**Kick-off: desktop walking robot for schools**

A distributor of teaching equipment wants a small servo-driven humanoid robot for programming lessons. Pupils should make it walk, turn, squat and wave on a desk, and should see its joints at work. We expect to build 100 a year. It is a middle-priced product: cost matters, but so does a repair done at school with a screwdriver.

**What it must do**
- Have 20 driven axes, addressed over RS-485 by the existing course software.
- Carry 30 g in each hand at full reach.
- Give 0.7 N m at standstill in hip roll, hip pitch, knee and both ankle axes. The structure must bear that torque.
- See in full-HD colour, measure the distance ahead, hear, and sense its own tilt.

**Limits**
- Standing, no taller than 420 mm and no wider than 220 mm with the arms hanging, to fit the school's storage locker.
- Mass 1.1 kg, so that a pupil can catch it with one hand.
- Supply 7.4 V nominal. Half an hour on its battery at an average of 20 W, and whole lessons on an 8.4 V mains adapter.
- The pack comes out without tools, because schools charge it on their own balance chargers.
- A switch must stop all joints while the computer keeps running.

**What it must fit**
- The course's single-board computer: 85 x 56 mm, four M2.5 holes at 58 x 49 mm, 40-pin header.

**Surroundings**
Dry classrooms at room temperature. It will fall over on the desk, often.

**Our means**
We are a small robot maker with our own assembly benches, printers and a mill. Moulders, casters, turners, sheet-metal shops, board assemblers and the usual component catalogues are all within reach.

The designer's answer:

## What the joints must carry

Twenty axes divide into six a leg, three an arm and two in the neck. The sixth leg axis is hip yaw, which lets the robot turn.

Twelve leg servos at 28 g and eight lighter ones at 21 g make 504 g. The pack adds 92 g and the computer 45 g. With brackets, boards and screws I estimate 1.25 kg, of which each leg is 0.28 kg. The hands add 60 g of payload.

- **Standing upright on one leg.** The hip axes are 50 mm apart. Hip roll carries 0.75 kg × 9.81 × 25 mm + 0.28 kg × 9.81 × 50 mm = 0.32 N m.
- **Knee bent 40° on one leg.** 1.14 kg × 9.81 × 84 mm × sin 20° = 0.32 N m.
- **Arm straight out.** 30 g at 130 mm and the arm's own 67 g at about 60 mm give 0.08 N m.

The leg servo stalls at 0.7 N m and the lighter one at 0.5 N m. I rate both at half of that, 0.35 and 0.25 N m. Both types share a 36 x 20 x 25 mm case, so brackets can be shared. Using the lighter type above the hips saves 56 g.

## Fitting a walking leg under 420 mm

| Question | Chosen | Rejected | What settles it |
|---|---|---|---|
| Hip and ankle | Roll and pitch servos side by side, axes crossing | Roll servo above pitch servo, tail down | Tail 27 + two sheets 3 + nose swing 13 = 43 mm a joint; 376 + 2 × 43 = 462 mm tall |
| Hinges | Fork held on both sides | Link hung on the horn alone | 0.35 N m of side load becomes 11 N on supports 31 mm apart, instead of bending the servo shaft |
| Brackets | 1.5 mm sheet | 3 mm printed walls | Screw heads on the hip and ankle blocks would stand 15.6 mm from the servo's middle; the fork begins at 15.5 |
| Computer | Upright on the back | Flat across the belly | The board is 85 mm long, the torso frame 77 mm wide |
| Servo leads | One from the board to each servo | One chain down each leg | Six stalled leg servos take 8.4 A; the lead bears 2.2 A |

The shin is 82 mm between axes. The ankle block's front corner swings 46 mm from the ankle axis, and the screw heads under the shin's web are 49.4 mm from it. The thigh is 84 mm, nearly the same, so a crouch keeps the foot under the hip. Using all the height allowed would lengthen both links by a quarter, and the knee torque with them.

Each foot is 45 x 92 mm and stands 6.5 mm outward of its ankle. With straight legs this leaves 18 mm between the feet; centred feet would leave 5 mm, and the 6° of toe-out would bring the heels almost together.

## Fifteen forks and five overhung joints

One leg of each fork is screwed to the servo's horn. The other carries a turned disc that runs greased on a fixed sleeve. Bent forks vary, so the disc can float 0.4 mm outward and 1 mm inward. A collar on the sleeve then keeps it on.

Hip yaw, shoulder pitch and neck yaw have room on one side only. At the hips an acetal washer between pelvis and yoke takes the weight and keeps tilt from bending the yaw shaft, which is then only pulled lengthwise. It fills a 3 mm gap together with a steel shim, picked for each hip to leave 0.03 to 0.08 mm of play. Shoulder pitch and neck yaw rely on the servo's own bearings.

## Sheet under a stalled servo

At 0.7 N m the shin's web is twisted between its bend and its screws: 700 / (20 × 1.5² / 3) = 47 MPa in shear, against about 92 MPa at yield. The hip yoke's web sees 44 MPa. Two M2 screws at 6.75 mm radius pass the torque from horn to fork with 52 N each.

An M2 thread in 1.5 mm sheet shears at about 7.5 mm² × 120 MPa = 900 N, above the screw's proof load of 640 N. So most brackets are tapped directly and need no loose nuts.

## Making a hundred a year

No moulding or stamping tool pays at this volume.

| Pieces | Material | Process and what it asks |
|---|---|---|
| Frames, yokes, limbs, foot plates | Aluminium 5052-H32, 1.5 mm | Laser-cut, bent (except the flat plates), drilled and tapped in a jig, tumbled, anodised; inside bend radius 1.5 mm |
| Chest plate, back cover, head shell | Aluminium 5052-H32, 1 mm | The same, with an inside bend radius of 1 mm |
| Idler discs | Aluminium 6061-T6 | Turned, reamed, hard anodised |
| Idler sleeves | Steel 11SMnPb30 | Turned, blackened |
| Thrust washers | Acetal | Laser-cut from 3 mm, faced to 2.65 mm |
| Soles | Natural rubber, 5 mm | Laser-cut, glued |
| Chest backing, lamp lens, battery pads | PET, acrylic, foam | Laser-cut, glued |
| Interface and chest boards | FR4 | Assembled by a board supplier |

Servos, computer, camera, range sensor, pack, switches, shims and screws are bought.

## Power and leads

The 1,800 mAh pack holds 13.3 Wh. Four fifths of that lasts 0.53 h at 20 W. All servos at rated torque plus the system take 12 × 0.7 + 8 × 0.35 + 2 = 13.2 A, so each source has a 15 A time-lag fuse. Pack and adapter each feed through an ideal diode, and neither charges the other. A separate switch cuts the servo rail alone.

Each servo has its own socket and resettable fuse on the interface board. Five leads for each leg pass through one grommet in the pelvis, and three of them continue past the knee. They are tied at the knee and on fingers of the back frame.

## Building and repairing it

1. Address and centre the servos; cut and crimp their leads.
2. Screw five servos into the shoulder frame and pelvis plate, and join these with the front and back frames.
3. Fit chest, computer, interface board and battery.
4. Build the limbs aside, with the idler discs screwed into empty forks.
5. Screw the hip, shoulder and neck yokes to their horns while empty, since the driver works between their legs.
6. Hang each limb: horn screws on one side, sleeve and axle screw on the other.
7. Plug in and tie the leads, then close the back cover with four screws.

To charge, the user lifts the arm aside, opens the strap, reaches through a notch in the cover to pull the plug, and slides the pack out.

## Check against the brief

| Target | Verdict |
|---|---|
| 20 axes on RS-485 | Met in hardware; the course software to be tested with these servos |
| 420 mm tall, 220 mm wide | Met: 376 and 195 mm |
| 1.1 kg | Missed: about 1.25 kg by estimate. Before release, frames, limbs and covers must shed 0.15 kg and pass tests at 0.7 N m and in falls, or the buyer must agree to a heavier robot |
| 30 g in each hand | Met in torque for a tool screwed to the palm, as the hand cannot grip: 0.08 of 0.25 N m at the shoulder; its overhung bearings to be tested, and the buyer to be asked whether a screwed-on load will do |
| 0.7 N m in the leg joints | Without margin, and to be tested: the servos stall at 0.7 N m only at 7.4 V or more (about 0.66 N m from a pack at 7 V), so we need stronger ones or the buyer's agreement; the twisted sheet sees 47 MPa away from its holes, about half of yield, but the sheet at its screws, the servo cases' plastic ledges and the yaw shafts under a lengthwise pull of up to 76 N are unproven |
| Walk, turn, squat, wave | To be tested |
| Joints seen at work | Met for the limbs, which have no covers |
| Half an hour at 20 W, 7.4 V | Not shown: a new pack gives 0.53 h if four fifths of its charge is usable, which is to be measured. Below 94% of its capacity it falls short, so we need a larger pack or an agreed age for replacing it |
| Lessons on the mains adapter | To be tested with the first boards |
| Pack out without tools | Met: strap and plug open by hand |
| Joint stop | Provided, if the buyer accepts that the robot then collapses; to be tested with the first boards |
| Course computer | Met: its own hole pattern and header are used |
| Sight, distance, sound, tilt | Provided: camera, range sensor, microphones, motion sensor; to be tested with the first boards |
| Falls | To be tested |
| Repair with a screwdriver | Met in part: every screw has a cross recess, the axle screws too, as a hex socket would need a 1.5 mm key. A servo as bought needs its lead cut and crimped, so from the first delivery we stock spare servos with finished lead and plug, one for each kind of joint, address and centre each for its joint, and send it with new cable ties and a side cutter for the old ones. A new hip yaw servo also needs its shim picked anew, so we add shims from 0.1 to 0.5 mm and feeler gauges of 0.03 and 0.08 mm to that one. The computer and interface board are held by hexagonal standoffs, for which we pack a 5 mm spanner with the robot. Two of the four screws in each foot lie half under the glued sole, whose windows must be widened |
| Middle price | Not costed; quotes for all pieces are needed before release |

The model doesn't yet have the lighter frames, limbs and covers, nor the wider sole windows.

These weak spots stay open:

- **One-leg standing uses over nine tenths of the hip roll rating.** The controller must lean the torso 6 to 9° over the standing leg. Deep squats need both legs, and even then each knee at 120° carries 0.97 / 2 kg × 9.81 × 84 mm × sin 60° = 0.35 N m, its whole rating; the software must limit their depth.
- **Hip pitch is restricted when the leg is rolled out.** At 55° of roll it must stay under about 50°, or the thigh meets the hip yoke.
- **The chin clears the deck by only 1.2 mm** at the full 30° nod. Bend tolerances and servo play must be added up, and the neck yoke raised if they use up the gap.
- **There are no brakes.** Without power the robot goes limp, so the joint stop lets it collapse. The buyer must say whether that counts as stopping; if not, the stop must make the servos hold instead.

design.py (build123d, millimetres) builds the pieces and their assembly, and ends with product, the parts list, where each made piece names the folder of its shop programs. Its other words: bodies: what moves as one, the first standing still; joins: how the copies of a body hold; joints: a tree, each at 0 in the pose drawn; cables: drawn only; order: each copy with the way it comes from, and how far; show: about six seconds of the product at work; yearly: how many are made in a year; spec: the ratings, loads, sizes and flows of such a product; drives: what moves each axis; tools: tool points with their payload; balances: it walks, flies, swims or balances. Part 1 of 3:

FILE: design.py
"""Desktop biped humanoid: 20 RS-485 servos in folded aluminium brackets, with computer, interface board and battery in the torso."""
import math

from build123d import *

AXES = {"x": (1, 0, 0), "y": (0, 1, 0), "z": (0, 0, 1)}
RIGHT, LEFT, BACK, FRONT, UP, DOWN = (1, 0, 0), (-1, 0, 0), (0, 1, 0), (0, -1, 0), (0, 0, 1), (0, 0, -1)
BOTH = (-1, 1)
ON_BASE = (Align.CENTER, Align.CENTER, Align.MIN)

# ---- Sheet and screws
T = 1.5  # brackets; the inside radius of every bend is one thickness
SKIN = 1  # covers
M2, M2_CLEAR, M2_SINK = 2, 2.4, 4.5  # a bracket's thread is only 0.75 d long, but strips at 900 N: above the screw's proof load of 640 N
M25, M25_CLEAR = 2.5, 2.9
CLINCH_HOLE = 4.2  # self-clinching M2.5 nuts and standoffs, pressed in after anodising

# ---- Compact bus servo, 36 x 20 x 25: shaft along z, tail toward -y
SERVO_W, SERVO_NOSE, SERVO_TAIL = 20, 9, 27
CASE = 11  # half the thickness at ledge and nose
RIBS_FROM, RIBS_TO, RIB_PITCH = 14, 21.8, 1.6  # the raised motor section
SEAM, TAIL_SEAM, SEAM_W, SEAM_DEPTH = 7.3, 24, 0.4, 0.2
SIDE_PANEL, NOSE_GROOVE_X, NOSE_GROOVE_D = (-21, 5, -6, 6), 5.5, 1.6
FACET_Y, FACET_Z, FACET_DEPTH = (-TAIL_SEAM, 5.5), (5, 10), 0.8  # the arm type's side covers
LABEL, LABEL_Y = (15, 6.5), 13.5  # the pocket for the type label
LEDGE_Y, LEDGE_X = 24.5, 8  # two through holes
NOSE_Y, NOSE_THREAD = 7.2, 6  # the corners by the shaft are tapped from both faces
REAR_BOSS, REAR_BOSS_D, REAR_THREAD = 11.4, 9, 6
OUTLET_FROM, OUTLET_W, OUTLET_H = 9.3, 6, 3  # strain relief of the fixed lead, which is laid out to either side
SHAFT_D = 6  # on two ball bearings
HORN_D, HORN_T, HORN_FACE, HORN_PCD = 17, 2.8, 15.5, 13.5
HUB_D, HUB_H, PILOT_D = 7.8, 0.8, 8
HORN_HOLE = HORN_PCD / 2 * math.sin(math.radians(45))
HORN_HOLES = [(x * HORN_HOLE, y * HORN_HOLE) for y in (1, -1) for x in (1, -1)]

# ---- Idler bearing opposite the horn
DISC_D, DISC_T, DISC_PILOT_H, DISC_HUB_H, DISC_BORE, LEAD_IN = 17, 2, 1, 1.1, 6, 0.3
SLEEVE_D, SLEEVE_BORE, JOURNAL_L = 5.92, 2.6, 5.5  # the disc floats 0.4 out to the collar and 1 in to the sleeve's seat, which takes up the error of a fork's two bends
COLLAR_D, COLLAR_T = 7.4, 1
SLEEVE_L = JOURNAL_L + COLLAR_T

# ---- What all brackets share
WIDE = 10.5  # half the width of holders and yokes
HOLD = CASE + T  # outside of a flange on the ledge
HOLD_FROM, HOLD_IN = 22.1, 28  # from the shaft to that flange's edge, and to the web
HOLD_OUT = HOLD_IN + T
FORK = HORN_FACE + T  # half the outside of a fork
LIMB = 10  # half the depth of thigh and shin
NOTCH_W, NOTCH_TO = 8, 33
LEDGE_SCREW_L = 2 * HOLD + 1  # the tip stands 1 proud, so that a screw at its low limit still fills the flange's thread

# ---- Legs
THIGH, SHIN, HIP_X = 84, 82, 25
THIGH_WEB = (46.5, 64.5)
ROLL_Y = 24.5  # from the pitch axis to the middle of the roll servo
CAP_WINDOW, CAP_BACK = (4.75, -24, 8), 15
CRADLE_IN, CRADLE_TO, POST_W, POST_Y = 11, 5.1, 6, 12.5
YOKE_H, YOKE_TIP = 22, 10.5
YOKE_FRONT = ROLL_Y + HORN_FACE
YOKE_BACK = POST_Y + T + HORN_FACE - REAR_BOSS
YOKE_LIPS, YOKE_LIP_H = ((-36, -14), (9, 15)), 6.5
FOOT_SCREWS = [(x, y) for x in (-6, 6) for y in (-30, 11)]
FOOT_W, FOOT_L, FOOT_R, FOOT_OUT, FOOT_AHEAD, SOLE_T = 45, 92, 10, 6.5, 12, 5
SOLE_WINDOW, SOLE_RIB = (25, 32), 8
THRUST_R, THRUST_BORE, THRUST_FRONT, THRUST_GAP, THRUST_NOTCH = 12.4, 17.4, -9.2, 9, 4.2
SHIM_BORE, SHIM_D, SHIM_T, THRUST_PLAY = 17.06, 24, 0.3, 0.05  # DIN 988, 17 x 24: picked from 0.1 to 0.5 for each hip, to leave 0.03 to 0.08 of play
THRUST_T = HORN_FACE - HOLD - SHIM_T - THRUST_PLAY
SHIN_SCREWS = [(-4.5, -5.5), (-4.5, 5.5)]
GUIDE_X, GUIDE_W, GUIDE_TOP, APRON_Y = 20.5, 5, 12.5, 14
GUIDE_SLOT_Z, ANKLE_TIE_Z = -17, -6.5

# ---- Arms
SHOULDER_YOKE_H, ELBOW_YOKE_H, ARM_YOKE_TIP = 18, 20, 8
YOKE_WINDOW_W, YOKE_WINDOW_FROM, YOKE_SLIT, ELBOW_LIP_H = 7.2, 10.5, 2.2, 8
UPPER_ARM_L, ARM_SLOT_X, ARM_SLOT_W, ARM_SLOT_FROM = 49.5, 2.5, 2, 37
ARM_TWIST = 25
FOREARM_L, HAND_TIP_Y = 66.5, 3
KNUCKLE, PALM, DIP = (43.5, 48), 52.2, 2.8
PALM_HOLE, PALM_HOLE_Z, PALM_THREAD_X = 7, 60.6, 7

# ---- Pose
TOE_OUT, LEG_SPLAY, ARM_OUT, ELBOW_BEND = 6, 3, 13, 10

# ---- Heights
ANKLE_Z = SOLE_T + T + YOKE_H
HIP_Z = ANKLE_Z + (SHIN + THIGH) * math.cos(math.radians(LEG_SPLAY))
HIP_YAW_Z = HIP_Z + YOKE_H + HORN_FACE
PELVIS_Z = HIP_YAW_Z - HOLD  # underside of the pelvis plate; the torso is measured up from it
DECK = 98.5  # top of the shoulder frame
SHOULDER = 85.5
NECK_YAW = DECK - HOLD
NECK_YOKE_H = 19  # keeps the chin off the deck at the full nod
NECK = NECK_YAW + HORN_FACE + NECK_YOKE_H

# ---- Torso frame
FRAME_X, WAIST_X, FRAME_FRONT, FRAME_BACK, FRAME_LOW = 38.5, 35, -29.5, 17, 55
FRONT_FRAME_Y, FRONT_FRAME_TOP, STEM = -23.5, 71, 12
FACE_CUT, HORN_CUT = (-21.9, 4.5, 10.3), 17.5  # opening for a servo's face: from, to, half width
FRONT_FLANGE_Y, BACK_FLANGE_Y, FLANGE_SCREWS_Z = -17, 10.5, (59, 67)
CHEST_SIDE_SCREW, CHEST_FOOT_SCREWS = (-8, 63), [(-7, -26), (7, -26)]
FRONT_FOOT_SCREWS, BACK_FOOT_SCREWS = [(-7, -17.5), (7, -17.5)], [(-27, 21), (27, 21)]
PELVIS_BACK, BACK_FRAME_SIDE, LEAD_NOTCH = 24.5, 27.5, (22, 17.7, 29.5)
FINGER_W, FINGER_TOP, FINGER_TO, FINGER_WAIST, LEG_TIE_Y = 6, 21.5, 33, (4.5, 5), 27.5  # the leg leads are tied to it, in the open beside the boards
FINGER_X = WAIST_X - FINGER_W / 2
GROMMET_D, GROMMET_Y, CARD_NOTCH = 20, -2, 8
TRAY, TRAY_SCREWS = 31, [(-7, 25.7), (7, 25.7)]  # top of the battery tray
BATTERY, PAD_T, STRAP_W, STRAP_T = (66, 35, 21), 1.5, 10, 1
BATTERY_X, BATTERY_Y, SIDE_PAD_T = 2, (FRONT_FRAME_Y + FRAME_BACK) / 2, 1
BATTERY_MOUTH, BATTERY_FAR, BATTERY_TOP = BATTERY_X - BATTERY[0] / 2, BATTERY_X + BATTERY[0] / 2, TRAY + PAD_T + BATTERY[2]
STRAP_Y, STRAP_SLOT, TRAY_LIP_H, END_PAD = 3.5, (1.5, 11), 10, (18, 10)
PLUG_TIGHT = 0.02
XT30, XT30_PITCH, XT30_GRIP, XT30_NOSE = (5.2, 10, 10.2), 5, 8, 5
XT30_X, XT30_Z, BATTERY_D = -33.7, 45, 3  # the battery's socket stands on the interface board, behind the pack's way out; the pack's leads are sleeved
PLUG_NOTCH_TOP, FINGER_NOTCH = XT30_Z + 7, (13, 28)  # in the back frame for the plug, in the cover for the fingers that pull it

# ---- Chest
CHEST_PLAY, FLARE_Y, FLARE_L, FLARE_ANGLE = 0.8, -4.5, 3.5, 15  # play over the deck, and the side flanges' lead-in
CHEST_Y, CHEST_X, CHEST_TOP = -32, FRAME_X + SKIN, DECK + CHEST_PLAY + SKIN
WAIST_Z = 31
COLLAR_NOTCH = [(17.4, CHEST_TOP), (21.2, 91.4), (30, 95.6), (31.8, CHEST_TOP)]
CHEST_SLASH = [(30.2, 89.4), (20.5, 85), (15, 62.5), (17.6, 63.6)]
CHEST_VEE = [(6, 37), (13, 55.9), (24.5, 62.9), (24.5, 61.6), (15.5, 52.5), (6.8, 28.8)]
LAMP_WINDOW, LAMP_Z, LAMP_WINDOW_Z = (5.5, 8.2), 69.3, 70.2
MIC_X, MIC_Z = 2.4, 33
CHEST_BOARD_X, CHEST_BOARD_Z, CHEST_BOARD_SCREWS = 10, (26, 71.5), [(0, 40), (0, 56)]
CHEST_BOARD_R, CHEST_SOCKET_Z = 2, 63.5
SPACER_THIN, SPACER_SHORT, SPACER_LONG = 2, 3, 5

# ---- Head, from the neck pitch axis
HEAD_X, HEAD_FRONT, HEAD_BACK, HEAD_LOW, HEAD_HIGH, CHIN, CROWN = 20, -26, 15, -5.5, 31.5, -9, 35
CROWN_W, CROWN_SCREW_Y, CROWN_HOLE_Z = 4.5, -5, 31.6
VISOR_Z, VISOR_SLIT, VISOR_NOTCH = 13.5, 1, (5, 9)
CAMERA_Z, RANGER_Z, RANGER_WINDOW = 7.2, 24, (4, 8)
CAMERA_HOLES = [(x, y) for x in (-10.5, 10.5) for y in (0, 12.5)]  # single-board computer camera, 21 x 12.5
RANGER_HOLES = [(-6.5, 0), (6.5, 0)]
CARRIER_Y, RANGER_CARRIER_Y = -14, -18
LID_SCREWS, HEAD_SCREWS = [(-5, 4), (5, 4)], [(-8, 25.5), (6, 25.5)]
NECK_YOKE_W, NECK_APRON_TOP = 9, -8

# ---- Computer stack and back cover. Board x runs up the back, board y across it
COMPUTER_L, COMPUTER_W, COMPUTER_T, COMPUTER_Z = 85, 56, 1.5, 9.5
STACK_HOLES = [(x, y) for x in (3.5, 61.5) for y in (-24.5, 24.5)]  # single-board computer, M2.5 at 58 x 49
CLINCH_L, STACK_GAP, COVER_GAP, BOARD_T, COVER_X = 6, 16, 18, 1.6, 37.5
COMPUTER_Y = FRAME_BACK - T + CLINCH_L
BOARD_Y = COMPUTER_Y + COMPUTER_T + STACK_GAP
COVER_Y = BOARD_Y + BOARD_T + COVER_GAP + SKIN
BOARD_X, BOARD_R = (-7.5, 65), 3
HEADER_AT, USB_AT = (32.5, 24.5), (1, 4.05)  # the camera takes the inner socket of the middle pair
BUS_COLUMN, SOCKET_PITCH, UPPER_ROWS = 15.2, 5.7, 42.5
LEG_ROWS, BODY_ROWS = [k * SOCKET_PITCH for k in range(6)], [UPPER_ROWS + k * SOCKET_PITCH for k in range(4)]
BUS_SOCKETS = [(row, side * BUS_COLUMN) for side in (-1, 1) for row in LEG_ROWS + BODY_ROWS]  # one for each servo
SIGNAL_SOCKETS = [(58.5, -4.5), (48, 4.5)]  # range sensor, chest board
SWITCH_SOCKET_AT, SIGNAL_PITCH = (59, 4.5), 1.25  # GH with five poles, the middle one empty: the switches' plug fits no socket that carries 3.3 V
SUPPLY_SOCKET_AT, SUPPLY_AXIS, SUPPLY_D, BOOT_L = (BOARD_X[0], 0), XT30[0] / 2, 5.5, 12
BATTERY_PINS = [(XT30_Z - COMPUTER_Z + k * XT30_PITCH / 2, XT30_X) for k in BOTH]  # plus, minus
TAB_FROM, TAB_TO, TAB_Y = BATTERY_PINS[0][0] - 4, BATTERY_PINS[1][0] + 4, XT30_X - 2.5
BOARD_OUTLINE = [(BOARD_X[0], -COMPUTER_W / 2, BOARD_R), (TAB_FROM, -COMPUTER_W / 2, 1), (TAB_FROM, TAB_Y, 1), (TAB_TO, TAB_Y, 1), (TAB_TO, -COMPUTER_W / 2, 1),
                 (BOARD_X[1], -COMPUTER_W / 2, BOARD_R), (BOARD_X[1], COMPUTER_W / 2, BOARD_R), (BOARD_X[0], COMPUTER_W / 2, BOARD_R)]
SUPPLY_PINS = [(SUPPLY_SOCKET_AT[0] + 13.1, k * XT30_PITCH / 2) for k in BOTH]  # plus, minus
SUPPLY_LUGS = [(SUPPLY_SOCKET_AT[0] + 3.1, k * 5.5) for k in BOTH]  # XT30PW
PLUG_H, SIGNAL_PLUG_H = 8, 7.3
SWITCH_X, SWITCH_Y, SWITCH_CUT, SWITCH_TILT = 19, 51, (13.5, 8.5), 11
VENT_PITCH, VENT_L, VENT_W, VENTS, VENT_Z = 5, 34, 2, 7, 42
PORTS_Y, LEAD_HOLE, LEAD_SLOT, ARM_LEAD_AT, ARM_TIE_Y, HEAD_LEAD_Y = 40, 8, 7, (30, 66.5), 45, 46

# ---- Cable ties 2.5 x 100, by the length and width of what each one goes round
TIES = {"Knee tie": (10.8, 2.2), "Ankle tie": (14.2, 2.2), "Elbow lead tie": (3.7, 3), "Leg lead tie": (8.4, 4.5), "Arm lead tie": (8.2, 5.8), "Head lead tie": (3.6, 2.2)}
TIE_W, TIE_T, TIE_HEAD, TIE_SLOT = 2.5, 1, (3.6, 5, 4.7), (2, 3.5)


# ---------------------------------------------------------------- sketches and sheet-metal features
def plane(axis, at):
    """The plane square to an axis. Sketches on it read (y, z), (x, z) or (x, y)."""
    return {"x": Plane.YZ.offset(at), "y": Plane.XZ.offset(-at), "z": Plane.XY.offset(at)}[axis]


def outline(points):
    """A polygon; a third number rounds that corner."""
    with BuildSketch() as sketch:
        Polygon(*[p[:2] for p in points], align=None)
        for u, v, radius in [p for p in points if len(p) == 3 and p[2]]:
            fillet(sketch.vertices().sort_by_distance((u, v, 0))[0], radius)
    return sketch.sketch


def symmetric(half):
    """A polygon from its right half."""
    return outline(half + [(-p[0], *p[1:]) for p in reversed(half) if p[0]])


def rect(u0, u1, v0, v1, radius=0):
    return outline([(u0, v0, radius), (u1, v0, radius), (u1, v1, radius), (u0, v1, radius)])


def window(centre, size, radius=0):
    (u, v), (wide, high) = centre, size
    return rect(u - wide / 2, u + wide / 2, v - high / 2, v + high / 2, radius)


def tongue(half, root, centre):
    """A strip from root to a round end about centre."""
    with BuildSketch() as sketch:
        add(rect(-half, half, root, centre))
        with Locations((0, centre)):
            Circle(half)
    return sketch.sketch


def wall(axis, start, end, shape, mode=Mode.ADD):
    """Extrudes a sketch along an axis."""
    with BuildSketch(plane(axis, start)) as sketch:
        add(shape)
    extrude(sketch.sketch, amount=end - start, dir=AXES[axis], mode=mode)


def cut(axis, start, end, shape):
    wall(axis, start, end, shape, Mode.SUBTRACT)


def bend(corner, one, other, length, t=T):
    """A right-angle bend. The two walls run from its sharp outside corner, and begin 2 t from it."""
    one, other = Vector(one), Vector(other)
    with BuildSketch(Plane(Vector(corner) + (one + other) * 2 * t, x_dir=-one, z_dir=one.cross(other))) as section:
        Circle(2 * t)
        Circle(t, mode=Mode.SUBTRACT)
        Rectangle(2 * t, 2 * t, align=Align.MIN, mode=Mode.INTERSECT)
    extrude(section.sketch, amount=length / 2, both=True)


def flare(x, y, low, high, side):
    """A short lip, bent outward, at the rear end of a skin whose outer face is at x."""
    turn, centre = math.radians(FLARE_ANGLE), Vector(side * (x + SKIN), y)
    spoke, onward = Vector(-side * math.cos(turn), math.sin(turn)), Vector(side * math.sin(turn), math.cos(turn))
    with BuildSketch(mode=Mode.PRIVATE) as section:
        with BuildLine():
            outer, inner = (RadiusArc(centre - Vector(side * radius, 0), centre + spoke * radius, side * radius) for radius in (SKIN, 2 * SKIN))
            Polyline(outer @ 1, outer @ 1 + onward * FLARE_L, inner @ 1 + onward * FLARE_L, inner @ 1)
            Line(outer @ 0, inner @ 0)
        make_face()
    wall("z", low, high, section.sketch)


def point(axis, at, spot):
    u, v = spot
    return {"x": (at, u, v), "y": (u, at, v), "z": (u, v, at)}[axis]


def holes(axis, start, end, spots, d, sunk=False):
    """Holes from start to end along an axis, countersunk for M2 at start if sunk."""
    out = Vector(AXES[axis]) * math.copysign(1, start - end)
    with Locations(*[Plane(point(axis, start, spot), z_dir=out).location for spot in spots]):
        Cylinder(d / 2, abs(end - start), align=(Align.CENTER, Align.CENTER, Align.MAX), mode=Mode.SUBTRACT)
        if sunk:
            Cone(d / 2, M2_SINK / 2, (M2_SINK - d) / 2, align=(Align.CENTER, Align.CENTER, Align.MAX), mode=Mode.SUBTRACT)


def horn_seat(axis, start, end, centre=(0, 0), toward=None):
    """Pilot hole and countersunk holes for a horn or idler disc: all four, or the two that lie toward +v or -v."""
    holes(axis, start, end, [centre], PILOT_D)
    holes(axis, start, end, [(centre[0] + u, centre[1] + v) for u, v in HORN_HOLES if not toward or v * toward > 0], M2_CLEAR, sunk=True)


def corners(level, middle=0):
    """The two screw holes at one end of a servo."""
    return [(middle - LEDGE_X, level), (middle + LEDGE_X, level)]


def ledge_holes(axis, tapped_side, level):
    """Two long screws pass one flange and the servo's ledge, and bite in the other flange."""
    for s in BOTH:
        holes(axis, s * HOLD, s * CASE, corners(level), M2 if s == tapped_side else M2_CLEAR)


# ---------------------------------------------------------------- joint pieces
def make_idler_disc():
    """Its pilot sits in the fork's second leg; its hard-anodised bore runs greased on the sleeve, and its hub takes an inward knock."""
    with BuildPart() as disc:
        Cylinder(DISC_D / 2, DISC_T, align=ON_BASE)
        chamfer(disc.edges().filter_by(GeomType.CIRCLE), LEAD_IN)
        Cylinder(HUB_D / 2, DISC_T + DISC_PILOT_H, align=ON_BASE)
        Cylinder(HUB_D / 2, DISC_HUB_H, align=(Align.CENTER, Align.CENTER, Align.MAX))
        Hole(DISC_BORE / 2)
        chamfer(disc.faces().sort_by(Axis.Z)[-1].edges(), LEAD_IN)
        holes("z", 0, DISC_T, HORN_HOLES[:2], M2)
    return disc.part


def make_idler_sleeve():
    """Goes in through the disc's bore from outside, and is clamped to its seat by the axle screw; its collar keeps the disc on."""
    with BuildPart() as sleeve:
        Cylinder(SLEEVE_D / 2, SLEEVE_L, align=ON_BASE)
        chamfer(sleeve.edges().sort_by(Axis.Z)[-1], LEAD_IN)
        Cylinder(COLLAR_D / 2, COLLAR_T, align=ON_BASE)
        Hole(SLEEVE_BORE / 2)
    return sleeve.part


def make_thrust_washer(thickness=THRUST_T):
    """Faced to thickness, between the pelvis plate and the shim on the hip yoke: it takes the body's tilt, any way, off the yaw shaft. The heads of the nose screws key it."""
    with BuildPart() as washer:
        with BuildSketch():
            Circle(THRUST_R)
            with Locations(*corners(NOSE_Y)):
                Circle(THRUST_NOTCH / 2 + 2)
            Circle(THRUST_BORE / 2, mode=Mode.SUBTRACT)
            for x, y in corners(NOSE_Y):
                SlotCenterPoint((x / 2, y / 2), (x, y), THRUST_NOTCH, mode=Mode.SUBTRACT)
            add(rect(-THRUST_R, THRUST_R, -THRUST_R, THRUST_FRONT), mode=Mode.SUBTRACT)
            add(rect(-THRUST_GAP / 2, THRUST_GAP / 2, -THRUST_R, 0), mode=Mode.SUBTRACT)
        extrude(amount=thickness)
    return washer.part


def make_ledge_plate(hole=M2_CLEAR):
    """Clamps the free side of a servo's ledge."""
    with BuildPart() as plate:
        wall("z", 0, T, rect(-WIDE, WIDE, -SERVO_TAIL, -HOLD_FROM, 1))
        holes("z", T, 0, corners(-LEDGE_Y), hole)
    return plate.part


def make_nut_plate():
    return make_ledge_plate(M2)


# ---------------------------------------------------------------- legs
def ledge_flange(way):
    """The flange that lies on a ledge, with the servo's tail up (1) or down (-1)."""
    return symmetric([(WIDE, way * (HOLD_IN - T)), (WIDE, way * HOLD_FROM, 1)])


def make_block_cap():
    """Holds the tails of a roll and a pitch servo, at hip and ankle. Origin: where their axes cross."""
    front, inner = -ROLL_Y - HOLD, CASE - T
    with BuildPart() as cap:
        wall("z", HOLD_IN, HOLD_OUT, symmetric([(WIDE, front + 2 * T), (WIDE, -WIDE - 4), (inner, -WIDE - 2), (inner, WIDE + T), (HOLD - 0.5, WIDE + T, 0.5), (HOLD - 0.5, CAP_BACK, 2)]))
        cut("z", HOLD_IN, HOLD_OUT, rect(-CAP_WINDOW[0], *CAP_WINDOW, 0.8))
        bend((0, front, HOLD_OUT), BACK, DOWN, 2 * WIDE)
        wall("y", front, front + T, ledge_flange(1))
        holes("y", front, front + T, corners(LEDGE_Y), M2)
        for s in BOTH:
            bend((s * HOLD, 0, HOLD_OUT), (-s, 0, 0), DOWN, 2 * WIDE)
            wall("x", s * CASE, s * HOLD, ledge_flange(1))
        ledge_holes("x", -1, LEDGE_Y)
    return cap.part


def make_block_cradle():
    """Holds the noses of the same two servos; its post carries the roll idler."""
    front, back, low = -ROLL_Y - HOLD, POST_Y + T, -CRADLE_IN - T
    root, inner = low + 2 * T, CASE - T
    flange, screws = symmetric([(WIDE, root), (WIDE, -CRADLE_TO, 1)]), corners(-NOSE_Y)
    with BuildPart() as cradle:
        wall("z", low, -CRADLE_IN, symmetric([(WIDE, front + 2 * T), (WIDE, -WIDE - 4), (inner, -WIDE - 2), (inner, WIDE), (POST_W, WIDE), (POST_W, back - 2 * T)]))
        cut("z", low, -CRADLE_IN, rect(-CAP_WINDOW[0], CAP_WINDOW[0], CAP_WINDOW[1], CAP_WINDOW[2] - 2, 2))
        for s in BOTH:
            bend((s * HOLD, 0, low), (-s, 0, 0), UP, 2 * WIDE)
            wall("x", s * CASE, s * HOLD, flange)
            holes("x", s * HOLD, s * CASE, screws[1:], M2_CLEAR)  # the fork's idler disc passes over the other corner
        bend((0, front, low), BACK, UP, 2 * WIDE)
        wall("y", front, front + T, flange)
        holes("y", front, front + T, screws, M2_CLEAR)
        bend((0, back, low), FRONT, UP, 2 * POST_W)
        wall("y", POST_Y, back, tongue(POST_W, root, 0))
        holes("y", back, POST_Y, [(0, 0)], CLINCH_HOLE)
    return cradle.part


def leg_yoke(lipped_sides):
    """Spans a two-servo block along its roll axis. Origin: where the block's axes cross."""
    front, back, root = -YOKE_FRONT - T, YOKE_BACK + T, 2 * T - YOKE_H
    wall("z", -YOKE_H, T - YOKE_H, rect(-WIDE, WIDE, front + 2 * T, back - 2 * T))
    for y, way in ((front, 1), (back, -1)):
        bend((0, y, -YOKE_H), (0, way, 0), UP, 2 * WIDE)
        wall("y", y, y + way * T, symmetric([(WIDE, root), (WIDE, YOKE_TIP, 1.5)]))
        horn_seat("y", y, y + way * T, toward=1)
    for s in lipped_sides:
        for y0, y1 in YOKE_LIPS:
            bend((s * (WIDE + 2 * T), (y0 + y1) / 2, -YOKE_H), (-s, 0, 0), UP, y1 - y0)
            wall("x", s * (WIDE + T), s * (WIDE + 2 * T), outline([(y0, root), (y1, root), (y1, YOKE_LIP_H - YOKE_H, 1), (y0, YOKE_LIP_H - YOKE_H, 1)]))


def make_hip_yoke():
    """Hangs upside down on the hip yaw horn."""
    with BuildPart() as yoke:
        leg_yoke(BOTH)
        with Locations((0, 0, -YOKE_H)):  # the face that carries the shim under the thrust washer
            Cylinder(THRUST_R, T, align=ON_BASE)
        horn_seat("z", T - YOKE_H, -YOKE_H)
    return yoke.part


def make_foot_yoke(side):
    """Lipped on its inner side only."""
    with BuildPart() as yoke:
        leg_yoke([-side])
        holes("z", -YOKE_H, T - YOKE_H, FOOT_SCREWS, M2)
    return yoke.part


def make_left_foot_yoke():
    return make_foot_yoke(1)


def make_right_foot_yoke():
    return make_foot_yoke(-1)


def make_thigh():
    """A channel with a short front web. Origin: the hip pitch axis."""
    top, low = -THIGH_WEB[0], -THIGH_WEB[1]
    front = -LIMB - 2 * T
    with BuildPart() as thigh:
        wall("y", front, front + T, rect(2 * T - FORK, FORK - 2 * T, low, top))
        for s in BOTH:
            bend((s * FORK, front, (top + low) / 2), (-s, 0, 0), BACK, top - low)
            with BuildSketch(plane("x", s * HORN_FACE)):
                with Locations((0, -THIGH / 2)):
                    SlotCenterToCenter(THIGH, 2 * LIMB, rotation=90)
            extrude(amount=s * T)
            horn_seat("x", s * FORK, s * HORN_FACE, toward=1)
            horn_seat("x", s * FORK, s * HORN_FACE, (0, -THIGH), toward=-1)
    return thigh.part


def make_knee_holder(side):
    """Holds the knee servo on the shin; the leads are tied to the finger on its outer side. Origin: the knee axis."""
    inner, root, ear = CASE - T, 2 * T - HOLD_OUT, GUIDE_W + 1
    relief, finger = inner - 1, GUIDE_X - 2 * T
    with BuildPart() as holder:
        wall("z", -HOLD_OUT, -HOLD_IN, outline([(side * x, y) for x, y in [
            (-inner, WIDE), (-inner, -WIDE), (1 - inner, -WIDE), (1 - inner, 2 * T - APRON_Y), (inner - 1, 2 * T - APRON_Y), (inner - 1, -WIDE), (inner, -WIDE),
            (inner, -ear), (relief, -ear), (relief, -GUIDE_W), (finger, -GUIDE_W), (finger, GUIDE_W), (relief, GUIDE_W), (relief, ear), (inner, ear), (inner, WIDE)]]))
        bend((-side * HOLD, 0, -HOLD_OUT), (side, 0, 0), UP, 2 * WIDE)
        wall("x", -side * CASE, -side * HOLD, ledge_flange(-1))
        for s in BOTH:
            bend((side * HOLD, s * (ear + WIDE) / 2, -HOLD_OUT), (-side, 0, 0), UP, WIDE - ear)
            wall("x", side * CASE, side * HOLD, outline([(s * ear, root), (s * WIDE, root), (s * WIDE, -HOLD_FROM, 1), (s * ear, -HOLD_FROM, 1)]))
        bend((side * GUIDE_X, 0, -HOLD_OUT), (-side, 0, 0), UP, 2 * GUIDE_W)
        wall("x", side * (GUIDE_X - T), side * GUIDE_X, symmetric([(GUIDE_W, root), (GUIDE_W, -GUIDE_TOP, 2)]))
        cut("x", side * (GUIDE_X - T), side * GUIDE_X, window((0, GUIDE_SLOT_Z), TIE_SLOT, 0.5))
        bend((0, -APRON_Y, -HOLD_OUT), BACK, UP, 2 * (inner - 1))
        wall("y", -APRON_Y, T - APRON_Y, symmetric([(inner - 1, root), (HOLD, root + 0.5), (HOLD, -HOLD_FROM, 0.5)]))
        ledge_holes("x", -side, -LEDGE_Y)
        holes("z", -HOLD_OUT, -HOLD_IN, [(side * x, y) for x, y in SHIN_SCREWS], M2)
    return holder.part


def make_left_knee_holder():
    return make_knee_holder(1)


def make_right_knee_holder():
    return make_knee_holder(-1)


def make_shin():
    """Origin: the knee axis."""
    with BuildPart() as shin:
        wall("z", -HOLD_OUT - T, -HOLD_OUT, rect(2 * T - FORK, FORK - 2 * T, -LIMB, LIMB))
        holes("z", -HOLD_OUT, -HOLD_OUT - T, SHIN_SCREWS, M2_CLEAR)
        for s in BOTH:
            bend((s * FORK, 0, -HOLD_OUT), (-s, 0, 0), DOWN, 2 * LIMB)
            wall("x", s * HORN_FACE, s * FORK, tongue(LIMB, -HOLD_OUT - 2 * T, -SHIN))
            horn_seat("x", s * FORK, s * HORN_FACE, (0, -SHIN), toward=-1)
    return shin.part


def make_foot_plate(side):
    """Origin: under the ankle."""
    with BuildPart() as plate:
        with BuildSketch():
            with Locations((side * FOOT_OUT, -FOOT_AHEAD)):
                RectangleRounded(FOOT_W, FOOT_L, FOOT_R)
        extrude(amount=T)
        holes("z", 0, T, FOOT_SCREWS, M2_CLEAR, sunk=True)
    return plate.part


def make_left_foot_plate():
    return make_foot_plate(1)


def make_right_foot_plate():
    return make_foot_plate(-1)


def make_sole():
    with BuildPart() as sole:
        with BuildSketch():
            RectangleRounded(FOOT_W, FOOT_L, FOOT_R)
            with GridLocations(0, SOLE_WINDOW[1] + SOLE_RIB, 1, 2):  # it treads on its rim, and is the lighter to lift
                RectangleRounded(*SOLE_WINDOW, 4, mode=Mode.SUBTRACT)
        extrude(amount=SOLE_T)
    return sole.part


# ---------------------------------------------------------------- arms
def arm_yoke(height):
    """Web, two legs and a window in each bend. Origin: the axis that it spans."""
    wall("z", height - T, height, rect(2 * T - FORK, FORK - 2 * T, -WIDE, WIDE))
    for s in BOTH:
        bend((s * FORK, 0, height), (-s, 0, 0), DOWN, 2 * WIDE)
        wall("x", s * HORN_FACE, s * FORK, symmetric([(WIDE, height - 2 * T), (WIDE, -ARM_YOKE_TIP, 0.8)]))
        cut("x", s * (FORK - 3 * T), s * FORK, rect(-YOKE_WINDOW_W / 2, YOKE_WINDOW_W / 2, YOKE_WINDOW_FROM, height))
        horn_seat("x", s * FORK, s * HORN_FACE, toward=-1)


def make_shoulder_yoke():
    with BuildPart() as yoke:
        arm_yoke(SHOULDER_YOKE_H)
        cut("x", -FORK, FORK, rect(-YOKE_SLIT / 2, YOKE_SLIT / 2, -ARM_YOKE_TIP, 0))
        horn_seat("z", SHOULDER_YOKE_H - T, SHOULDER_YOKE_H)
    return yoke.part


def make_elbow_yoke():
    lip = FORK - 2 * T - 1
    with BuildPart() as yoke:
        arm_yoke(ELBOW_YOKE_H)
        bend((0, WIDE + 2 * T, ELBOW_YOKE_H), FRONT, DOWN, 2 * lip)
        wall("y", WIDE + T, WIDE + 2 * T, symmetric([(lip, ELBOW_YOKE_H - 2 * T), (lip, ELBOW_YOKE_H - ELBOW_LIP_H, 1)]))
        holes("z", ELBOW_YOKE_H - T, ELBOW_YOKE_H, HORN_HOLES, M2_CLEAR, sunk=True)
    return yoke.part


def make_upper_arm():
    """Tapped for the elbow yoke twisted either way, so that it serves both arms. Origin: the shoulder roll axis."""
    root = 2 * T - UPPER_ARM_L
    with BuildPart() as arm:
        wall("z", -UPPER_ARM_L, T - UPPER_ARM_L, rect(-WIDE, WIDE, T - CASE, CASE - T))
        for s in BOTH:
            bend((0, s * HOLD, -UPPER_ARM_L), (0, -s, 0), UP, 2 * WIDE)
            wall("y", s * CASE, s * HOLD, symmetric([(WIDE, root), (WIDE, -HOLD_FROM, 1), (NOTCH_W / 2, -HOLD_FROM, 1), (NOTCH_W / 2, -NOTCH_TO, 0.8)]))
            for x in (-ARM_SLOT_X, ARM_SLOT_X):
                cut("y", s * (CASE - T - 0.8), s * HOLD, outline([(x - ARM_SLOT_W / 2, -UPPER_ARM_L), (x + ARM_SLOT_W / 2, -UPPER_ARM_L), (x + ARM_SLOT_W / 2, -ARM_SLOT_FROM, 0.8), (x - ARM_SLOT_W / 2, -ARM_SLOT_FROM, 0.8)]))
        ledge_holes("y", -1, -LEDGE_Y)
        with Locations((0, 0, -UPPER_ARM_L)):
            for twist in (-ARM_TWIST, ARM_TWIST):
                with PolarLocations(HORN_PCD / 2, 4, 45 + twist):
                    Hole(M2 / 2, T)
    return arm.part


def make_forearm():
    """Two side plates joined by the knuckle bar and the palm. Origin: the elbow axis."""
    flat, edge = CASE - T, 2 * T - WIDE
    top, low = -KNUCKLE[0], -KNUCKLE[1]
    with BuildPart() as arm:
        wall("y", -WIDE, T - WIDE, symmetric([(flat, top), (flat, low), (4.7, low), (2.4, low - DIP)]))
        wall("y", -WIDE, T - WIDE, symmetric([(flat, -FOREARM_L), (flat, -PALM), (4.8, -PALM), (2, -PALM - DIP)]))
        cut("y", -WIDE, T - WIDE, window((0, -PALM_HOLE_Z), (PALM_HOLE, PALM_HOLE), 0.5))
        holes("y", -WIDE, T - WIDE, [(-PALM_THREAD_X, -PALM_HOLE_Z), (PALM_THREAD_X, -PALM_HOLE_Z)], M2)
        for s in BOTH:
            for z0, z1 in ((low, top), (-FOREARM_L, -PALM)):
                bend((s * HOLD, -WIDE, (z0 + z1) / 2), (-s, 0, 0), BACK, z1 - z0)
            wall("x", s * CASE, s * HOLD, outline([
                (edge, -FOREARM_L), (edge, -PALM), (edge + 1.5, -PALM), (edge + 1.5, low), (edge, low), (edge, top + 1), (-WIDE, -HOLD_IN), (-WIDE, -HOLD_FROM, 1),
                (-NOTCH_W / 2, -HOLD_FROM, 1), (-NOTCH_W / 2, -NOTCH_TO, 0.8), (NOTCH_W / 2, -NOTCH_TO, 0.8), (NOTCH_W / 2, -HOLD_FROM, 1),
                (WIDE, -HOLD_FROM, 1), (WIDE, -NOTCH_TO), (HAND_TIP_Y, -FOREARM_L, 3)]))
        ledge_holes("x", -1, -LEDGE_Y)
    return arm.part


# ---------------------------------------------------------------- neck and head; origin: the neck pitch axis
def make_neck_yoke():
    root, flat, front = 2 * T - NECK_YOKE_H, FORK - 2 * T, -NECK_YOKE_W - 0.5 - 2 * T
    with BuildPart() as yoke:
        wall("z", -NECK_YOKE_H, T - NECK_YOKE_H, symmetric([(flat, NECK_YOKE_W), (flat, -NECK_YOKE_W), (flat - 1, -NECK_YOKE_W), (flat - 1, front + 2 * T)]))
        horn_seat("z", T - NECK_YOKE_H, -NECK_YOKE_H)
        for s in BOTH:
            bend((s * FORK, 0, -NECK_YOKE_H), (-s, 0, 0), UP, 2 * NECK_YOKE_W)
            wall("x", s * HORN_FACE, s * FORK, symmetric([(NECK_YOKE_W, root), (NECK_YOKE_W, ARM_YOKE_TIP, 3)]))
            horn_seat("x", s * FORK, s * HORN_FACE, toward=1)
        bend((0, front, -NECK_YOKE_H), BACK, UP, 2 * (flat - 1))
        wall("y", front, front + T, symmetric([(flat - 1, root), (FORK - 0.5, root + 0.5), (FORK - 0.5, NECK_APRON_TOP, 0.5)]))
    return yoke.part


def make_head_bracket():
    """Sits on the neck pitch servo's tail and carries the camera."""
    inner, root, camera = CASE - T, HOLD_OUT - 2 * T, CAMERA_HOLES[-1][0] + 2.5
    with BuildPart() as bracket:
        wall("z", HOLD_IN, HOLD_OUT, symmetric([(inner, WIDE), (inner, -WIDE), (inner - 1, -WIDE), (inner - 1, CARRIER_Y + 2 * T)]))
        holes("z", HOLD_OUT, HOLD_IN, LID_SCREWS, M2)
        holes("z", HOLD_OUT, HOLD_IN, [(0, CROWN_SCREW_Y)], M2_CLEAR)
        for s in BOTH:
            bend((s * HOLD, 0, HOLD_OUT), (-s, 0, 0), DOWN, 2 * WIDE)
            wall("x", s * CASE, s * HOLD, ledge_flange(1))
        ledge_holes("x", -1, LEDGE_Y)
        bend((0, CARRIER_Y, HOLD_OUT), BACK, DOWN, 2 * (inner - 1))
        wall("y", CARRIER_Y, CARRIER_Y + T, symmetric([(inner - 1, root), (camera, root - 2), (camera, CAMERA_Z - 2.5, 1.5)]))
        holes("y", CARRIER_Y, CARRIER_Y + T, [(x, CAMERA_Z + z) for x, z in CAMERA_HOLES], M2)
    return bracket.part


def make_head_lid():
    """Closes the head's top and back, and carries range sensor and shell."""
    top, x = HOLD_OUT + T, HEAD_X - SKIN
    root, flat, side = top - 2 * T, x - 2 * T, HEAD_BACK - 2 * T - 1
    with BuildPart() as lid:
        wall("z", HOLD_OUT, top, symmetric([(flat - 1, HEAD_BACK - 2 * T), (flat - 1, side), (flat, side), (flat, RANGER_CARRIER_Y + 2 * T + 1), (WIDE, RANGER_CARRIER_Y + 2 * T + 1), (WIDE, RANGER_CARRIER_Y + 2 * T)]))
        holes("z", top, HOLD_OUT, LID_SCREWS, M2_CLEAR, sunk=True)
        holes("z", top, HOLD_OUT, [(0, CROWN_SCREW_Y)], M2)
        for s in BOTH:
            bend((s * x, -1, top), (-s, 0, 0), DOWN, 2 * (side + 1))
            wall("x", s * (x - T), s * x, outline([(-side - 2, root), (side, root), (side, root - 5, 1), (-side - 2, root - 5, 1)]))
            holes("x", s * x, s * (x - T), HEAD_SCREWS, M2)
        bend((0, RANGER_CARRIER_Y, top), BACK, DOWN, 2 * WIDE)
        wall("y", RANGER_CARRIER_Y, RANGER_CARRIER_Y + T, symmetric([(WIDE, root), (WIDE, RANGER_Z - 2.2, 1)]))
        holes("y", RANGER_CARRIER_Y, RANGER_CARRIER_Y + T, [(x, RANGER_Z) for x, _ in RANGER_HOLES], M2)
        bend((0, HEAD_BACK, top), FRONT, DOWN, 2 * (flat - 1))
        wall("y", HEAD_BACK - T, HEAD_BACK, symmetric([(flat - 1, root), (flat - 1, VISOR_Z, 2)]))
    return lid.part


def make_head_shell():
    """Brow and jaw panel, parted by the visor slit and joined at the temples; a crest folds back over the top."""
    flat, root, inside = HEAD_X - 2 * SKIN, HEAD_FRONT + 2 * SKIN, HEAD_FRONT + SKIN
    jaw, gap = VISOR_Z - VISOR_SLIT, VISOR_Z - 2.3
    with BuildPart() as shell:
        wall("y", HEAD_FRONT, inside, symmetric([(CROWN_W, CROWN - 2 * SKIN), (CROWN_W + 0.7, HEAD_HIGH + 1.1), (flat, HEAD_HIGH), (flat, VISOR_Z), (7.5, VISOR_Z), (3.9, VISOR_NOTCH[1])]))
        wall("y", HEAD_FRONT, inside, symmetric([(3.4, VISOR_NOTCH[0]), (8.1, jaw), (flat - 1, jaw), (flat, gap), (flat, HEAD_LOW), (7.5, CHIN)]))
        cut("y", HEAD_FRONT, inside, window((0, RANGER_Z), RANGER_WINDOW, 1))
        holes("y", HEAD_FRONT, inside, [(0, CROWN_HOLE_Z)], 1.5)
        for s in BOTH:
            for z0, z1 in ((HEAD_LOW, gap), (VISOR_Z, HEAD_HIGH)):
                bend((s * HEAD_X, HEAD_FRONT, (z0 + z1) / 2), (-s, 0, 0), BACK, z1 - z0, SKIN)
            wall("x", s * (HEAD_X - SKIN), s * HEAD_X, outline([
                (root, HEAD_LOW), (HEAD_BACK, HEAD_LOW + 5, 4), (HEAD_BACK, HEAD_HIGH, 3), (root, HEAD_HIGH),
                (root, VISOR_Z), (root + 6, VISOR_Z, 0.8), (root + 6, gap, 0.8), (root, gap)]))
            holes("x", s * HEAD_X, s * (HEAD_X - SKIN), HEAD_SCREWS, M2_CLEAR)
        bend((0, HEAD_FRONT, CROWN), BACK, DOWN, 2 * CROWN_W, SKIN)
        wall("z", CROWN - SKIN, CROWN, tongue(CROWN_W, root, CROWN_SCREW_Y))
        holes("z", CROWN, CROWN - SKIN, [(0, CROWN_SCREW_Y)], M2_CLEAR)
    return shell.part


# ---------------------------------------------------------------- torso; origin: under the pelvis plate, between the hip yaw axes
def make_pelvis_plate():
    """Carries the two hip yaw servos, and backs the whole of each thrust washer."""
    y0, _, half = FACE_CUT
    lobe = HIP_X + THRUST_R
    with BuildPart() as plate:
        wall("z", 0, T, symmetric([
            (WAIST_X, FRAME_FRONT, 1), (WAIST_X, y0), (HIP_X - half, y0), (HIP_X - half, THRUST_FRONT), (lobe, THRUST_FRONT, 4), (lobe, THRUST_R, 2),
            (WAIST_X, THRUST_R + 3), (WAIST_X, PELVIS_BACK, 2)]))
        cut("z", 0, T, rect(-CARD_NOTCH, CARD_NOTCH, FRAME_BACK, PELVIS_BACK + 2, 1.5))  # the computer's memory card comes out here
        holes("z", 0, T, [(0, GROMMET_Y)], GROMMET_D)  # leads to the legs
        for s in BOTH:
            holes("z", 0, T, [(s * HIP_X, 0)], HORN_CUT)
            cut("z", 0, T, rect(s * HIP_X - THRUST_GAP / 2, s * HIP_X + THRUST_GAP / 2, THRUST_FRONT, 0))
            holes("z", 0, T, corners(-LEDGE_Y, s * HIP_X), M2)
            holes("z", 0, T, corners(NOSE_Y, s * HIP_X), M2_CLEAR)
        holes("z", 0, T, CHEST_FOOT_SCREWS, M2)
        holes("z", 0, T, FRONT_FOOT_SCREWS + BACK_FOOT_SCREWS, M2_CLEAR)
    return plate.part


def make_shoulder_frame():
    """Carries the neck yaw servo under its deck and a shoulder servo inside each leg."""
    y0, y1, half = FACE_CUT
    flat = FRAME_X - 2 * T
    with BuildPart() as frame:
        wall("z", DECK - T, DECK, rect(-flat, flat, FRAME_FRONT, FRAME_BACK))
        cut("z", DECK - T, DECK, rect(-half, half, y0, y1))
        holes("z", DECK, DECK - T, [(0, 0)], HORN_CUT)
        holes("z", DECK, DECK - T, corners(-LEDGE_Y), M2)
        holes("z", DECK, DECK - T, corners(NOSE_Y), M2_CLEAR)
        for s in BOTH:
            outside, inside = s * FRAME_X, s * (FRAME_X - T)
            bend((outside, (FRAME_FRONT + FRAME_BACK) / 2, DECK), (-s, 0, 0), DOWN, FRAME_BACK - FRAME_FRONT)
            wall("x", inside, outside, outline([(FRAME_FRONT, DECK - 2 * T), (FRAME_FRONT, FRAME_LOW, 2), (FRAME_BACK, FRAME_LOW, 2), (FRAME_BACK, DECK - 2 * T)]))
            cut("x", s * (flat - 1), outside, rect(y0, y1, SHOULDER - half, DECK))
            holes("x", outside, inside, [(0, SHOULDER)], HORN_CUT)
            holes("x", outside, inside, [(y, SHOULDER + z) for level in (-LEDGE_Y, NOSE_Y) for z, y in corners(level)], M2_CLEAR)
            holes("x", outside, inside, [(y, z) for y in (FRONT_FLANGE_Y, BACK_FLANGE_Y) for z in FLANGE_SCREWS_Z], M2_CLEAR, sunk=True)
            holes("x", outside, inside, [CHEST_SIDE_SCREW], M2)
    return frame.part


def frame_flanges(face, way, screws_y):
    """The two tapped flanges by which a frame is screwed inside the shoulder frame's legs."""
    x, edge = FRAME_X - T, screws_y + way * 3.5
    for s in BOTH:
        bend((s * x, face, (FRAME_LOW + FRONT_FRAME_TOP) / 2), (-s, 0, 0), (0, way, 0), FRONT_FRAME_TOP - FRAME_LOW)
        wall("x", s * (x - T), s * x, outline([(face + way * 2 * T, FRAME_LOW), (edge, FRAME_LOW, 1), (edge, FRONT_FRAME_TOP, 1), (face + way * 2 * T, FRONT_FRAME_TOP)]))
        holes("x", s * x, s * (x - T), [(screws_y, z) for z in FLANGE_SCREWS_Z], M2)


def make_front_frame():
    """Ties shoulders to pelvis and carries the chest board."""
    y, flat = FRONT_FRAME_Y, FRAME_X - 3 * T
    with BuildPart() as frame:
        wall("y", y, y + T, symmetric([(STEM, 3 * T), (STEM, TRAY, 3), (flat - 4, FRAME_LOW, 3), (flat, FRAME_LOW), (flat, FRONT_FRAME_TOP)]))
        cut("y", y, y + T, rect(-6, 6, CHEST_SOCKET_Z - 3.5, CHEST_SOCKET_Z + 3.5, 1))
        for s in BOTH:
            cut("y", y, y + T, rect(s * 12, s * 28, FRAME_LOW + 2, FRONT_FRAME_TOP - 4, 3))
        holes("y", y, y + T, CHEST_BOARD_SCREWS, M2)
        holes("y", y, y + T, TRAY_SCREWS, M2_CLEAR, sunk=True)
        frame_flanges(y, 1, FRONT_FLANGE_Y)
        bend((0, y, T), BACK, UP, 2 * STEM)
        wall("z", T, 2 * T, symmetric([(STEM, y + 2 * T), (STEM, y + 9.5, 1)]))
        holes("z", T, 2 * T, FRONT_FOOT_SCREWS, M2)
    return frame.part


def make_back_frame():
    """Closes the torso and carries the computer stack; a finger at each side takes the tie of the leg leads."""
    y, flat, x, side = FRAME_BACK, FRAME_X - 3 * T, WAIST_X, BACK_FRAME_SIDE
    (deep, low, high), root = LEAD_NOTCH, FINGER_TOP - 2 * T
    with BuildPart() as frame:
        wall("y", y - T, y, symmetric([
            (CARD_NOTCH, 4 * T, 1), (CARD_NOTCH, 3 * T), (x, 3 * T), (x, root), (x - FINGER_W, root), (x - FINGER_W, low), (deep, low, 2), (deep, high, 2), (side, high, 1),
            (side, PLUG_NOTCH_TOP, 2), (flat, PLUG_NOTCH_TOP), (flat, DECK - 2 * T - 0.5, 2)]))
        for s in BOTH:
            cut("y", y - T, y, rect(s * 22, s * 31, FRAME_LOW + 2, FRAME_LOW + 11, 2))  # leads to chest and shoulders
            bend((s * FINGER_X, y - T, FINGER_TOP), BACK, DOWN, FINGER_W)
            wall("z", FINGER_TOP - T, FINGER_TOP, outline([(s * x, y + T), (s * x, FINGER_TO, 1), (s * (x - FINGER_W), FINGER_TO, 1), (s * (x - FINGER_W), y + T)]))
            for k in BOTH:
                cut("z", FINGER_TOP - T, FINGER_TOP, window((s * FINGER_X + k * FINGER_W / 2, LEG_TIE_Y), (FINGER_W - FINGER_WAIST[0], FINGER_WAIST[1])))
        cut("y", y - T, y, window((0, SHOULDER - 4), (44, 16), 3))  # air for the computer
        cut("y", y - T, y, window((0, FRAME_LOW + 8), (34, 11), 3))
        holes("y", y, y - T, [(across, COMPUTER_Z + up) for up, across in STACK_HOLES], CLINCH_HOLE)
        holes("y", y, y - T, TRAY_SCREWS, M2_CLEAR, sunk=True)
        frame_flanges(y, -1, BACK_FLANGE_Y)
        for s in BOTH:
            bend((s * (x + CARD_NOTCH) / 2, y - T, T), BACK, UP, x - CARD_NOTCH)
            wall("z", T, 2 * T, outline([(s * CARD_NOTCH, y + T), (s * x, y + T), (s * x, PELVIS_BACK, 2), (s * CARD_NOTCH, PELVIS_BACK, 2)]))
        holes("z", T, 2 * T, BACK_FOOT_SCREWS, M2)
    return frame.part

def make_battery_tray():
    """A shelf between the frames, with a padded lip at its far end and the strap threaded through it. Its mouth stands out as far as the shoulder frame, and stops the arm short of the pack's leads."""
    front, back, lip = FRONT_FRAME_Y + T, FRAME_BACK - T, BATTERY_FAR + STRAP_T + T
    near, far, slot = front + 2 * T, back - 2 * T, (STRAP_Y - STRAP_SLOT[1] / 2, STRAP_Y + STRAP_SLOT[1] / 2)
    with BuildPart() as tray:
        wall("z", TRAY - T, TRAY, outline([(-FRAME_X, near, 2), (lip - 2 * T, near), (lip - 2 * T, far), (-FRAME_X, far, 2)]))
        cut("y", *slot, rect(lip - 3 * T, lip, TRAY - T, TRAY))
        bend((lip, (near + slot[0]) / 2, TRAY - T), LEFT, UP, slot[0] - near)
        wall("x", lip - T, lip, outline([(near, TRAY + T), (slot[0], TRAY + T), (slot[0], TRAY + TRAY_LIP_H, 2), (near, TRAY + TRAY_LIP_H, 2)]))
        cut("z", TRAY - T, TRAY, window((BATTERY_MOUTH - STRAP_SLOT[0] / 2 - 0.25, STRAP_Y), STRAP_SLOT, 0.5))
        for y, way in ((front, 1), (back, -1)):
            bend((0, y, TRAY), (0, way, 0), DOWN, 2 * STEM)
            wall("y", y, y + way * T, symmetric([(STEM, TRAY - 2 * T), (STEM, TRAY - 8, 1)]))
            holes("y", y, y + way * T, TRAY_SCREWS, M2)
    return tray.part


def make_battery_pad():
    """Keeps the pouch off the tray."""
    with BuildPart() as pad:
        with BuildSketch():
            RectangleRounded(BATTERY[0] - 1, BATTERY[1], 2)
        extrude(amount=PAD_T)
    return pad.part


def make_battery_side_pad():
    """Keeps the pouch off the front and the back frame."""
    with BuildPart() as pad:
        with BuildSketch():
            RectangleRounded(BATTERY[0], BATTERY[2], 2)
        extrude(amount=SIDE_PAD_T)
    return pad.part


def make_battery_end_pad():
    """Beside the strap, it keeps the pouch off the tray's lip, from its top down into the bend."""
    with BuildPart() as pad:
        with BuildSketch():
            RectangleRounded(*END_PAD, 0.5)
        extrude(amount=STRAP_T)
    return pad.part


def make_chest_plate():
    inside, root, flat = CHEST_Y + SKIN, CHEST_Y + 2 * SKIN, CHEST_X - 2 * SKIN
    top, side_top, low = CHEST_TOP - 2 * SKIN, CHEST_TOP - 2 * SKIN - 0.5, SKIN
    collar, tab = COLLAR_NOTCH[0][0], COLLAR_NOTCH[-1][0]
    with BuildPart() as chest:
        wall("y", CHEST_Y, inside, symmetric([
            (WAIST_X, low), (WAIST_X, WAIST_Z), (flat, FRAME_LOW - 1), (flat, side_top), (flat - 0.5, side_top), (flat - 0.5, top),
            (tab, top), *COLLAR_NOTCH[-2:0:-1], (collar, top)]))
        for s in BOTH:
            cut("y", CHEST_Y, inside, outline([(s * x, z, 0.3) for x, z in CHEST_SLASH]))
        cut("y", CHEST_Y, inside, symmetric(CHEST_VEE))
        cut("y", CHEST_Y, inside, window((0, LAMP_WINDOW_Z), LAMP_WINDOW, 0.4))
        for x0, x1 in ((0.5 - flat, -tab), (-collar, collar), (tab, flat - 0.5)):
            bend(((x0 + x1) / 2, CHEST_Y, CHEST_TOP), BACK, DOWN, x1 - x0, SKIN)
            wall("z", CHEST_TOP - SKIN, CHEST_TOP, outline([(x0, root), (x1, root), (x1, root + 3.5, 1), (x0, root + 3.5, 1)]))
        for s in BOTH:
            bend((s * CHEST_X, CHEST_Y, (FRAME_LOW + side_top) / 2), (-s, 0, 0), BACK, side_top - FRAME_LOW, SKIN)
            wall("x", s * FRAME_X, s * CHEST_X, outline([(root, FRAME_LOW), (FLARE_Y, FRAME_LOW), (FLARE_Y, 68), (FLARE_Y - 1, 68), (-10, 73, 2), (root + 3, 73, 1), (root + 3, side_top, 1), (root, side_top)]))
            flare(CHEST_X, FLARE_Y, FRAME_LOW, 68, s)
            holes("x", s * CHEST_X, s * FRAME_X, [CHEST_SIDE_SCREW], M2_CLEAR)
        bend((0, CHEST_Y, -SKIN), BACK, UP, 2 * WAIST_X, SKIN)
        wall("z", -SKIN, 0, symmetric([(WAIST_X, root), (WAIST_X, root + 3.5, 1), (STEM, root + 3.5, 1), (STEM - 1, root + 7.5, 1)]))
        holes("z", -SKIN, 0, CHEST_FOOT_SCREWS, M2_CLEAR)
    return chest.part


def make_chest_backing():
    """Black sheet behind the slots, open for lamp and microphones."""
    with BuildPart() as backing:
        wall("y", CHEST_Y + SKIN, CHEST_Y + 2 * SKIN, symmetric([(STEM, WAIST_Z - 6, 3), (WAIST_X - 2, FRAME_LOW, 3), (WAIST_X - 2, DECK - T, 1)]))
        cut("y", CHEST_Y, CHEST_Y + 2 * SKIN, window((0, LAMP_WINDOW_Z), [size + 2.8 for size in LAMP_WINDOW]))
        cut("y", CHEST_Y, CHEST_Y + 2 * SKIN, rect(-CHEST_VEE[0][0], CHEST_VEE[0][0], MIC_Z - 3.3, MIC_Z + 3.7, 0.5))
    return backing.part


def make_lamp_lens():
    with BuildPart() as lens:
        with BuildSketch():
            RectangleRounded(LAMP_WINDOW[0] + 2, LAMP_WINDOW[1] + 2, 0.5)
        extrude(amount=SKIN)
    return lens.part


def make_back_cover():
    """A folded box over the computer stack, open at its ports; the leads pass out of its slit grommets as it comes off."""
    x, inside, root = COVER_X, COVER_Y - SKIN, COVER_Y - 2 * SKIN
    flat, low, top = x - 2 * SKIN, 2 * SKIN, DECK - 2 * SKIN
    edge, jack_y, (lead_y, lead_z) = FRAME_BACK + 0.6, BOARD_Y + BOARD_T + SUPPLY_AXIS, ARM_LEAD_AT
    with BuildPart() as cover:
        wall("y", inside, COVER_Y, symmetric([(flat - 0.5, low), (flat - 0.5, low + 0.5), (flat, low + 0.5), (flat, top - 0.5), (flat - 0.5, top - 0.5), (flat - 0.5, top)]))
        with BuildSketch(plane("y", inside)):
            with Locations((0, VENT_Z)):
                with GridLocations(0, VENT_PITCH, 1, VENTS):
                    SlotOverall(VENT_L, VENT_W)
        extrude(amount=-SKIN, mode=Mode.SUBTRACT)
        holes("y", COVER_Y, inside, [(across, COMPUTER_Z + up) for up, across in STACK_HOLES], M25_CLEAR)
        for s in BOTH:
            bend((s * x, COVER_Y, DECK / 2), (-s, 0, 0), FRONT, top - low - 1, SKIN)
            wall("x", s * (x - SKIN), s * x, outline([(root, low + 0.5), (root - 2, 0), (edge, 0, 1), (edge, DECK, 1), (root - 2, DECK), (root, top - 0.5)]))
            holes("x", s * x, s * (x - SKIN), [ARM_LEAD_AT], LEAD_HOLE)
            cut("x", s * (x - SKIN), s * x, rect(FRAME_BACK, lead_y, lead_z - LEAD_SLOT / 2, lead_z + LEAD_SLOT / 2))
        cut("x", -x, SKIN - x, window((FRAME_BACK, XT30_Z), (2 * FINGER_NOTCH[0], FINGER_NOTCH[1]), 3))
        bend((0, COVER_Y, DECK), FRONT, DOWN, 2 * flat - 1, SKIN)
        wall("z", DECK - SKIN, DECK, symmetric([(flat - 0.5, root), (x - SKIN - 0.6, root - 2), (x - SKIN - 0.6, edge, 1), (COMPUTER_W / 2, edge, 1), (COMPUTER_W / 2, PORTS_Y, 1)]))
        for s in BOTH:  # rocker switch cut-out 13.5 x 8.5
            cut("z", DECK - SKIN, DECK, window((s * SWITCH_X, SWITCH_Y), SWITCH_CUT))
        holes("z", DECK, DECK - SKIN, [(0, HEAD_LEAD_Y)], LEAD_HOLE)
        cut("z", DECK - SKIN, DECK, rect(-LEAD_SLOT / 2, LEAD_SLOT / 2, PORTS_Y, HEAD_LEAD_Y))
        bend((0, COVER_Y, 0), FRONT, UP, 2 * flat - 1, SKIN)
        wall("z", 0, SKIN, symmetric([(flat - 0.5, root), (x - SKIN - 0.6, root - 2), (x - SKIN - 0.6, PELVIS_BACK + 0.5, 1), (STEM, PELVIS_BACK + 0.5, 1), (STEM, jack_y + 6, 2)]))
    return cover.part


# ---------------------------------------------------------------- circuit boards
def make_interface_board():
    """The battery's socket stands under the tab at its side."""
    with BuildPart() as board:
        wall("z", 0, BOARD_T, outline(BOARD_OUTLINE))
        holes("z", BOARD_T, 0, STACK_HOLES, 2.7)
        holes("z", BOARD_T, 0, BATTERY_PINS, 1.8)
        holes("z", BOARD_T, 0, SUPPLY_PINS, 1.9)
        holes("z", BOARD_T, 0, SUPPLY_LUGS, 1)
    return board.part


def make_chest_board():
    with BuildPart() as board:
        wall("z", 0, BOARD_T, rect(-CHEST_BOARD_X, CHEST_BOARD_X, *CHEST_BOARD_Z, CHEST_BOARD_R))
        holes("z", BOARD_T, 0, CHEST_BOARD_SCREWS, 2.2)
    return board.part


# ---------------------------------------------------------------- bought units
def cross_recess(top, size, depth):
    for long, short in ((size, size / 4.5), (size / 4.5, size)):
        cut("z", top - depth, top, rect(-long / 2, long / 2, -short / 2, short / 2))
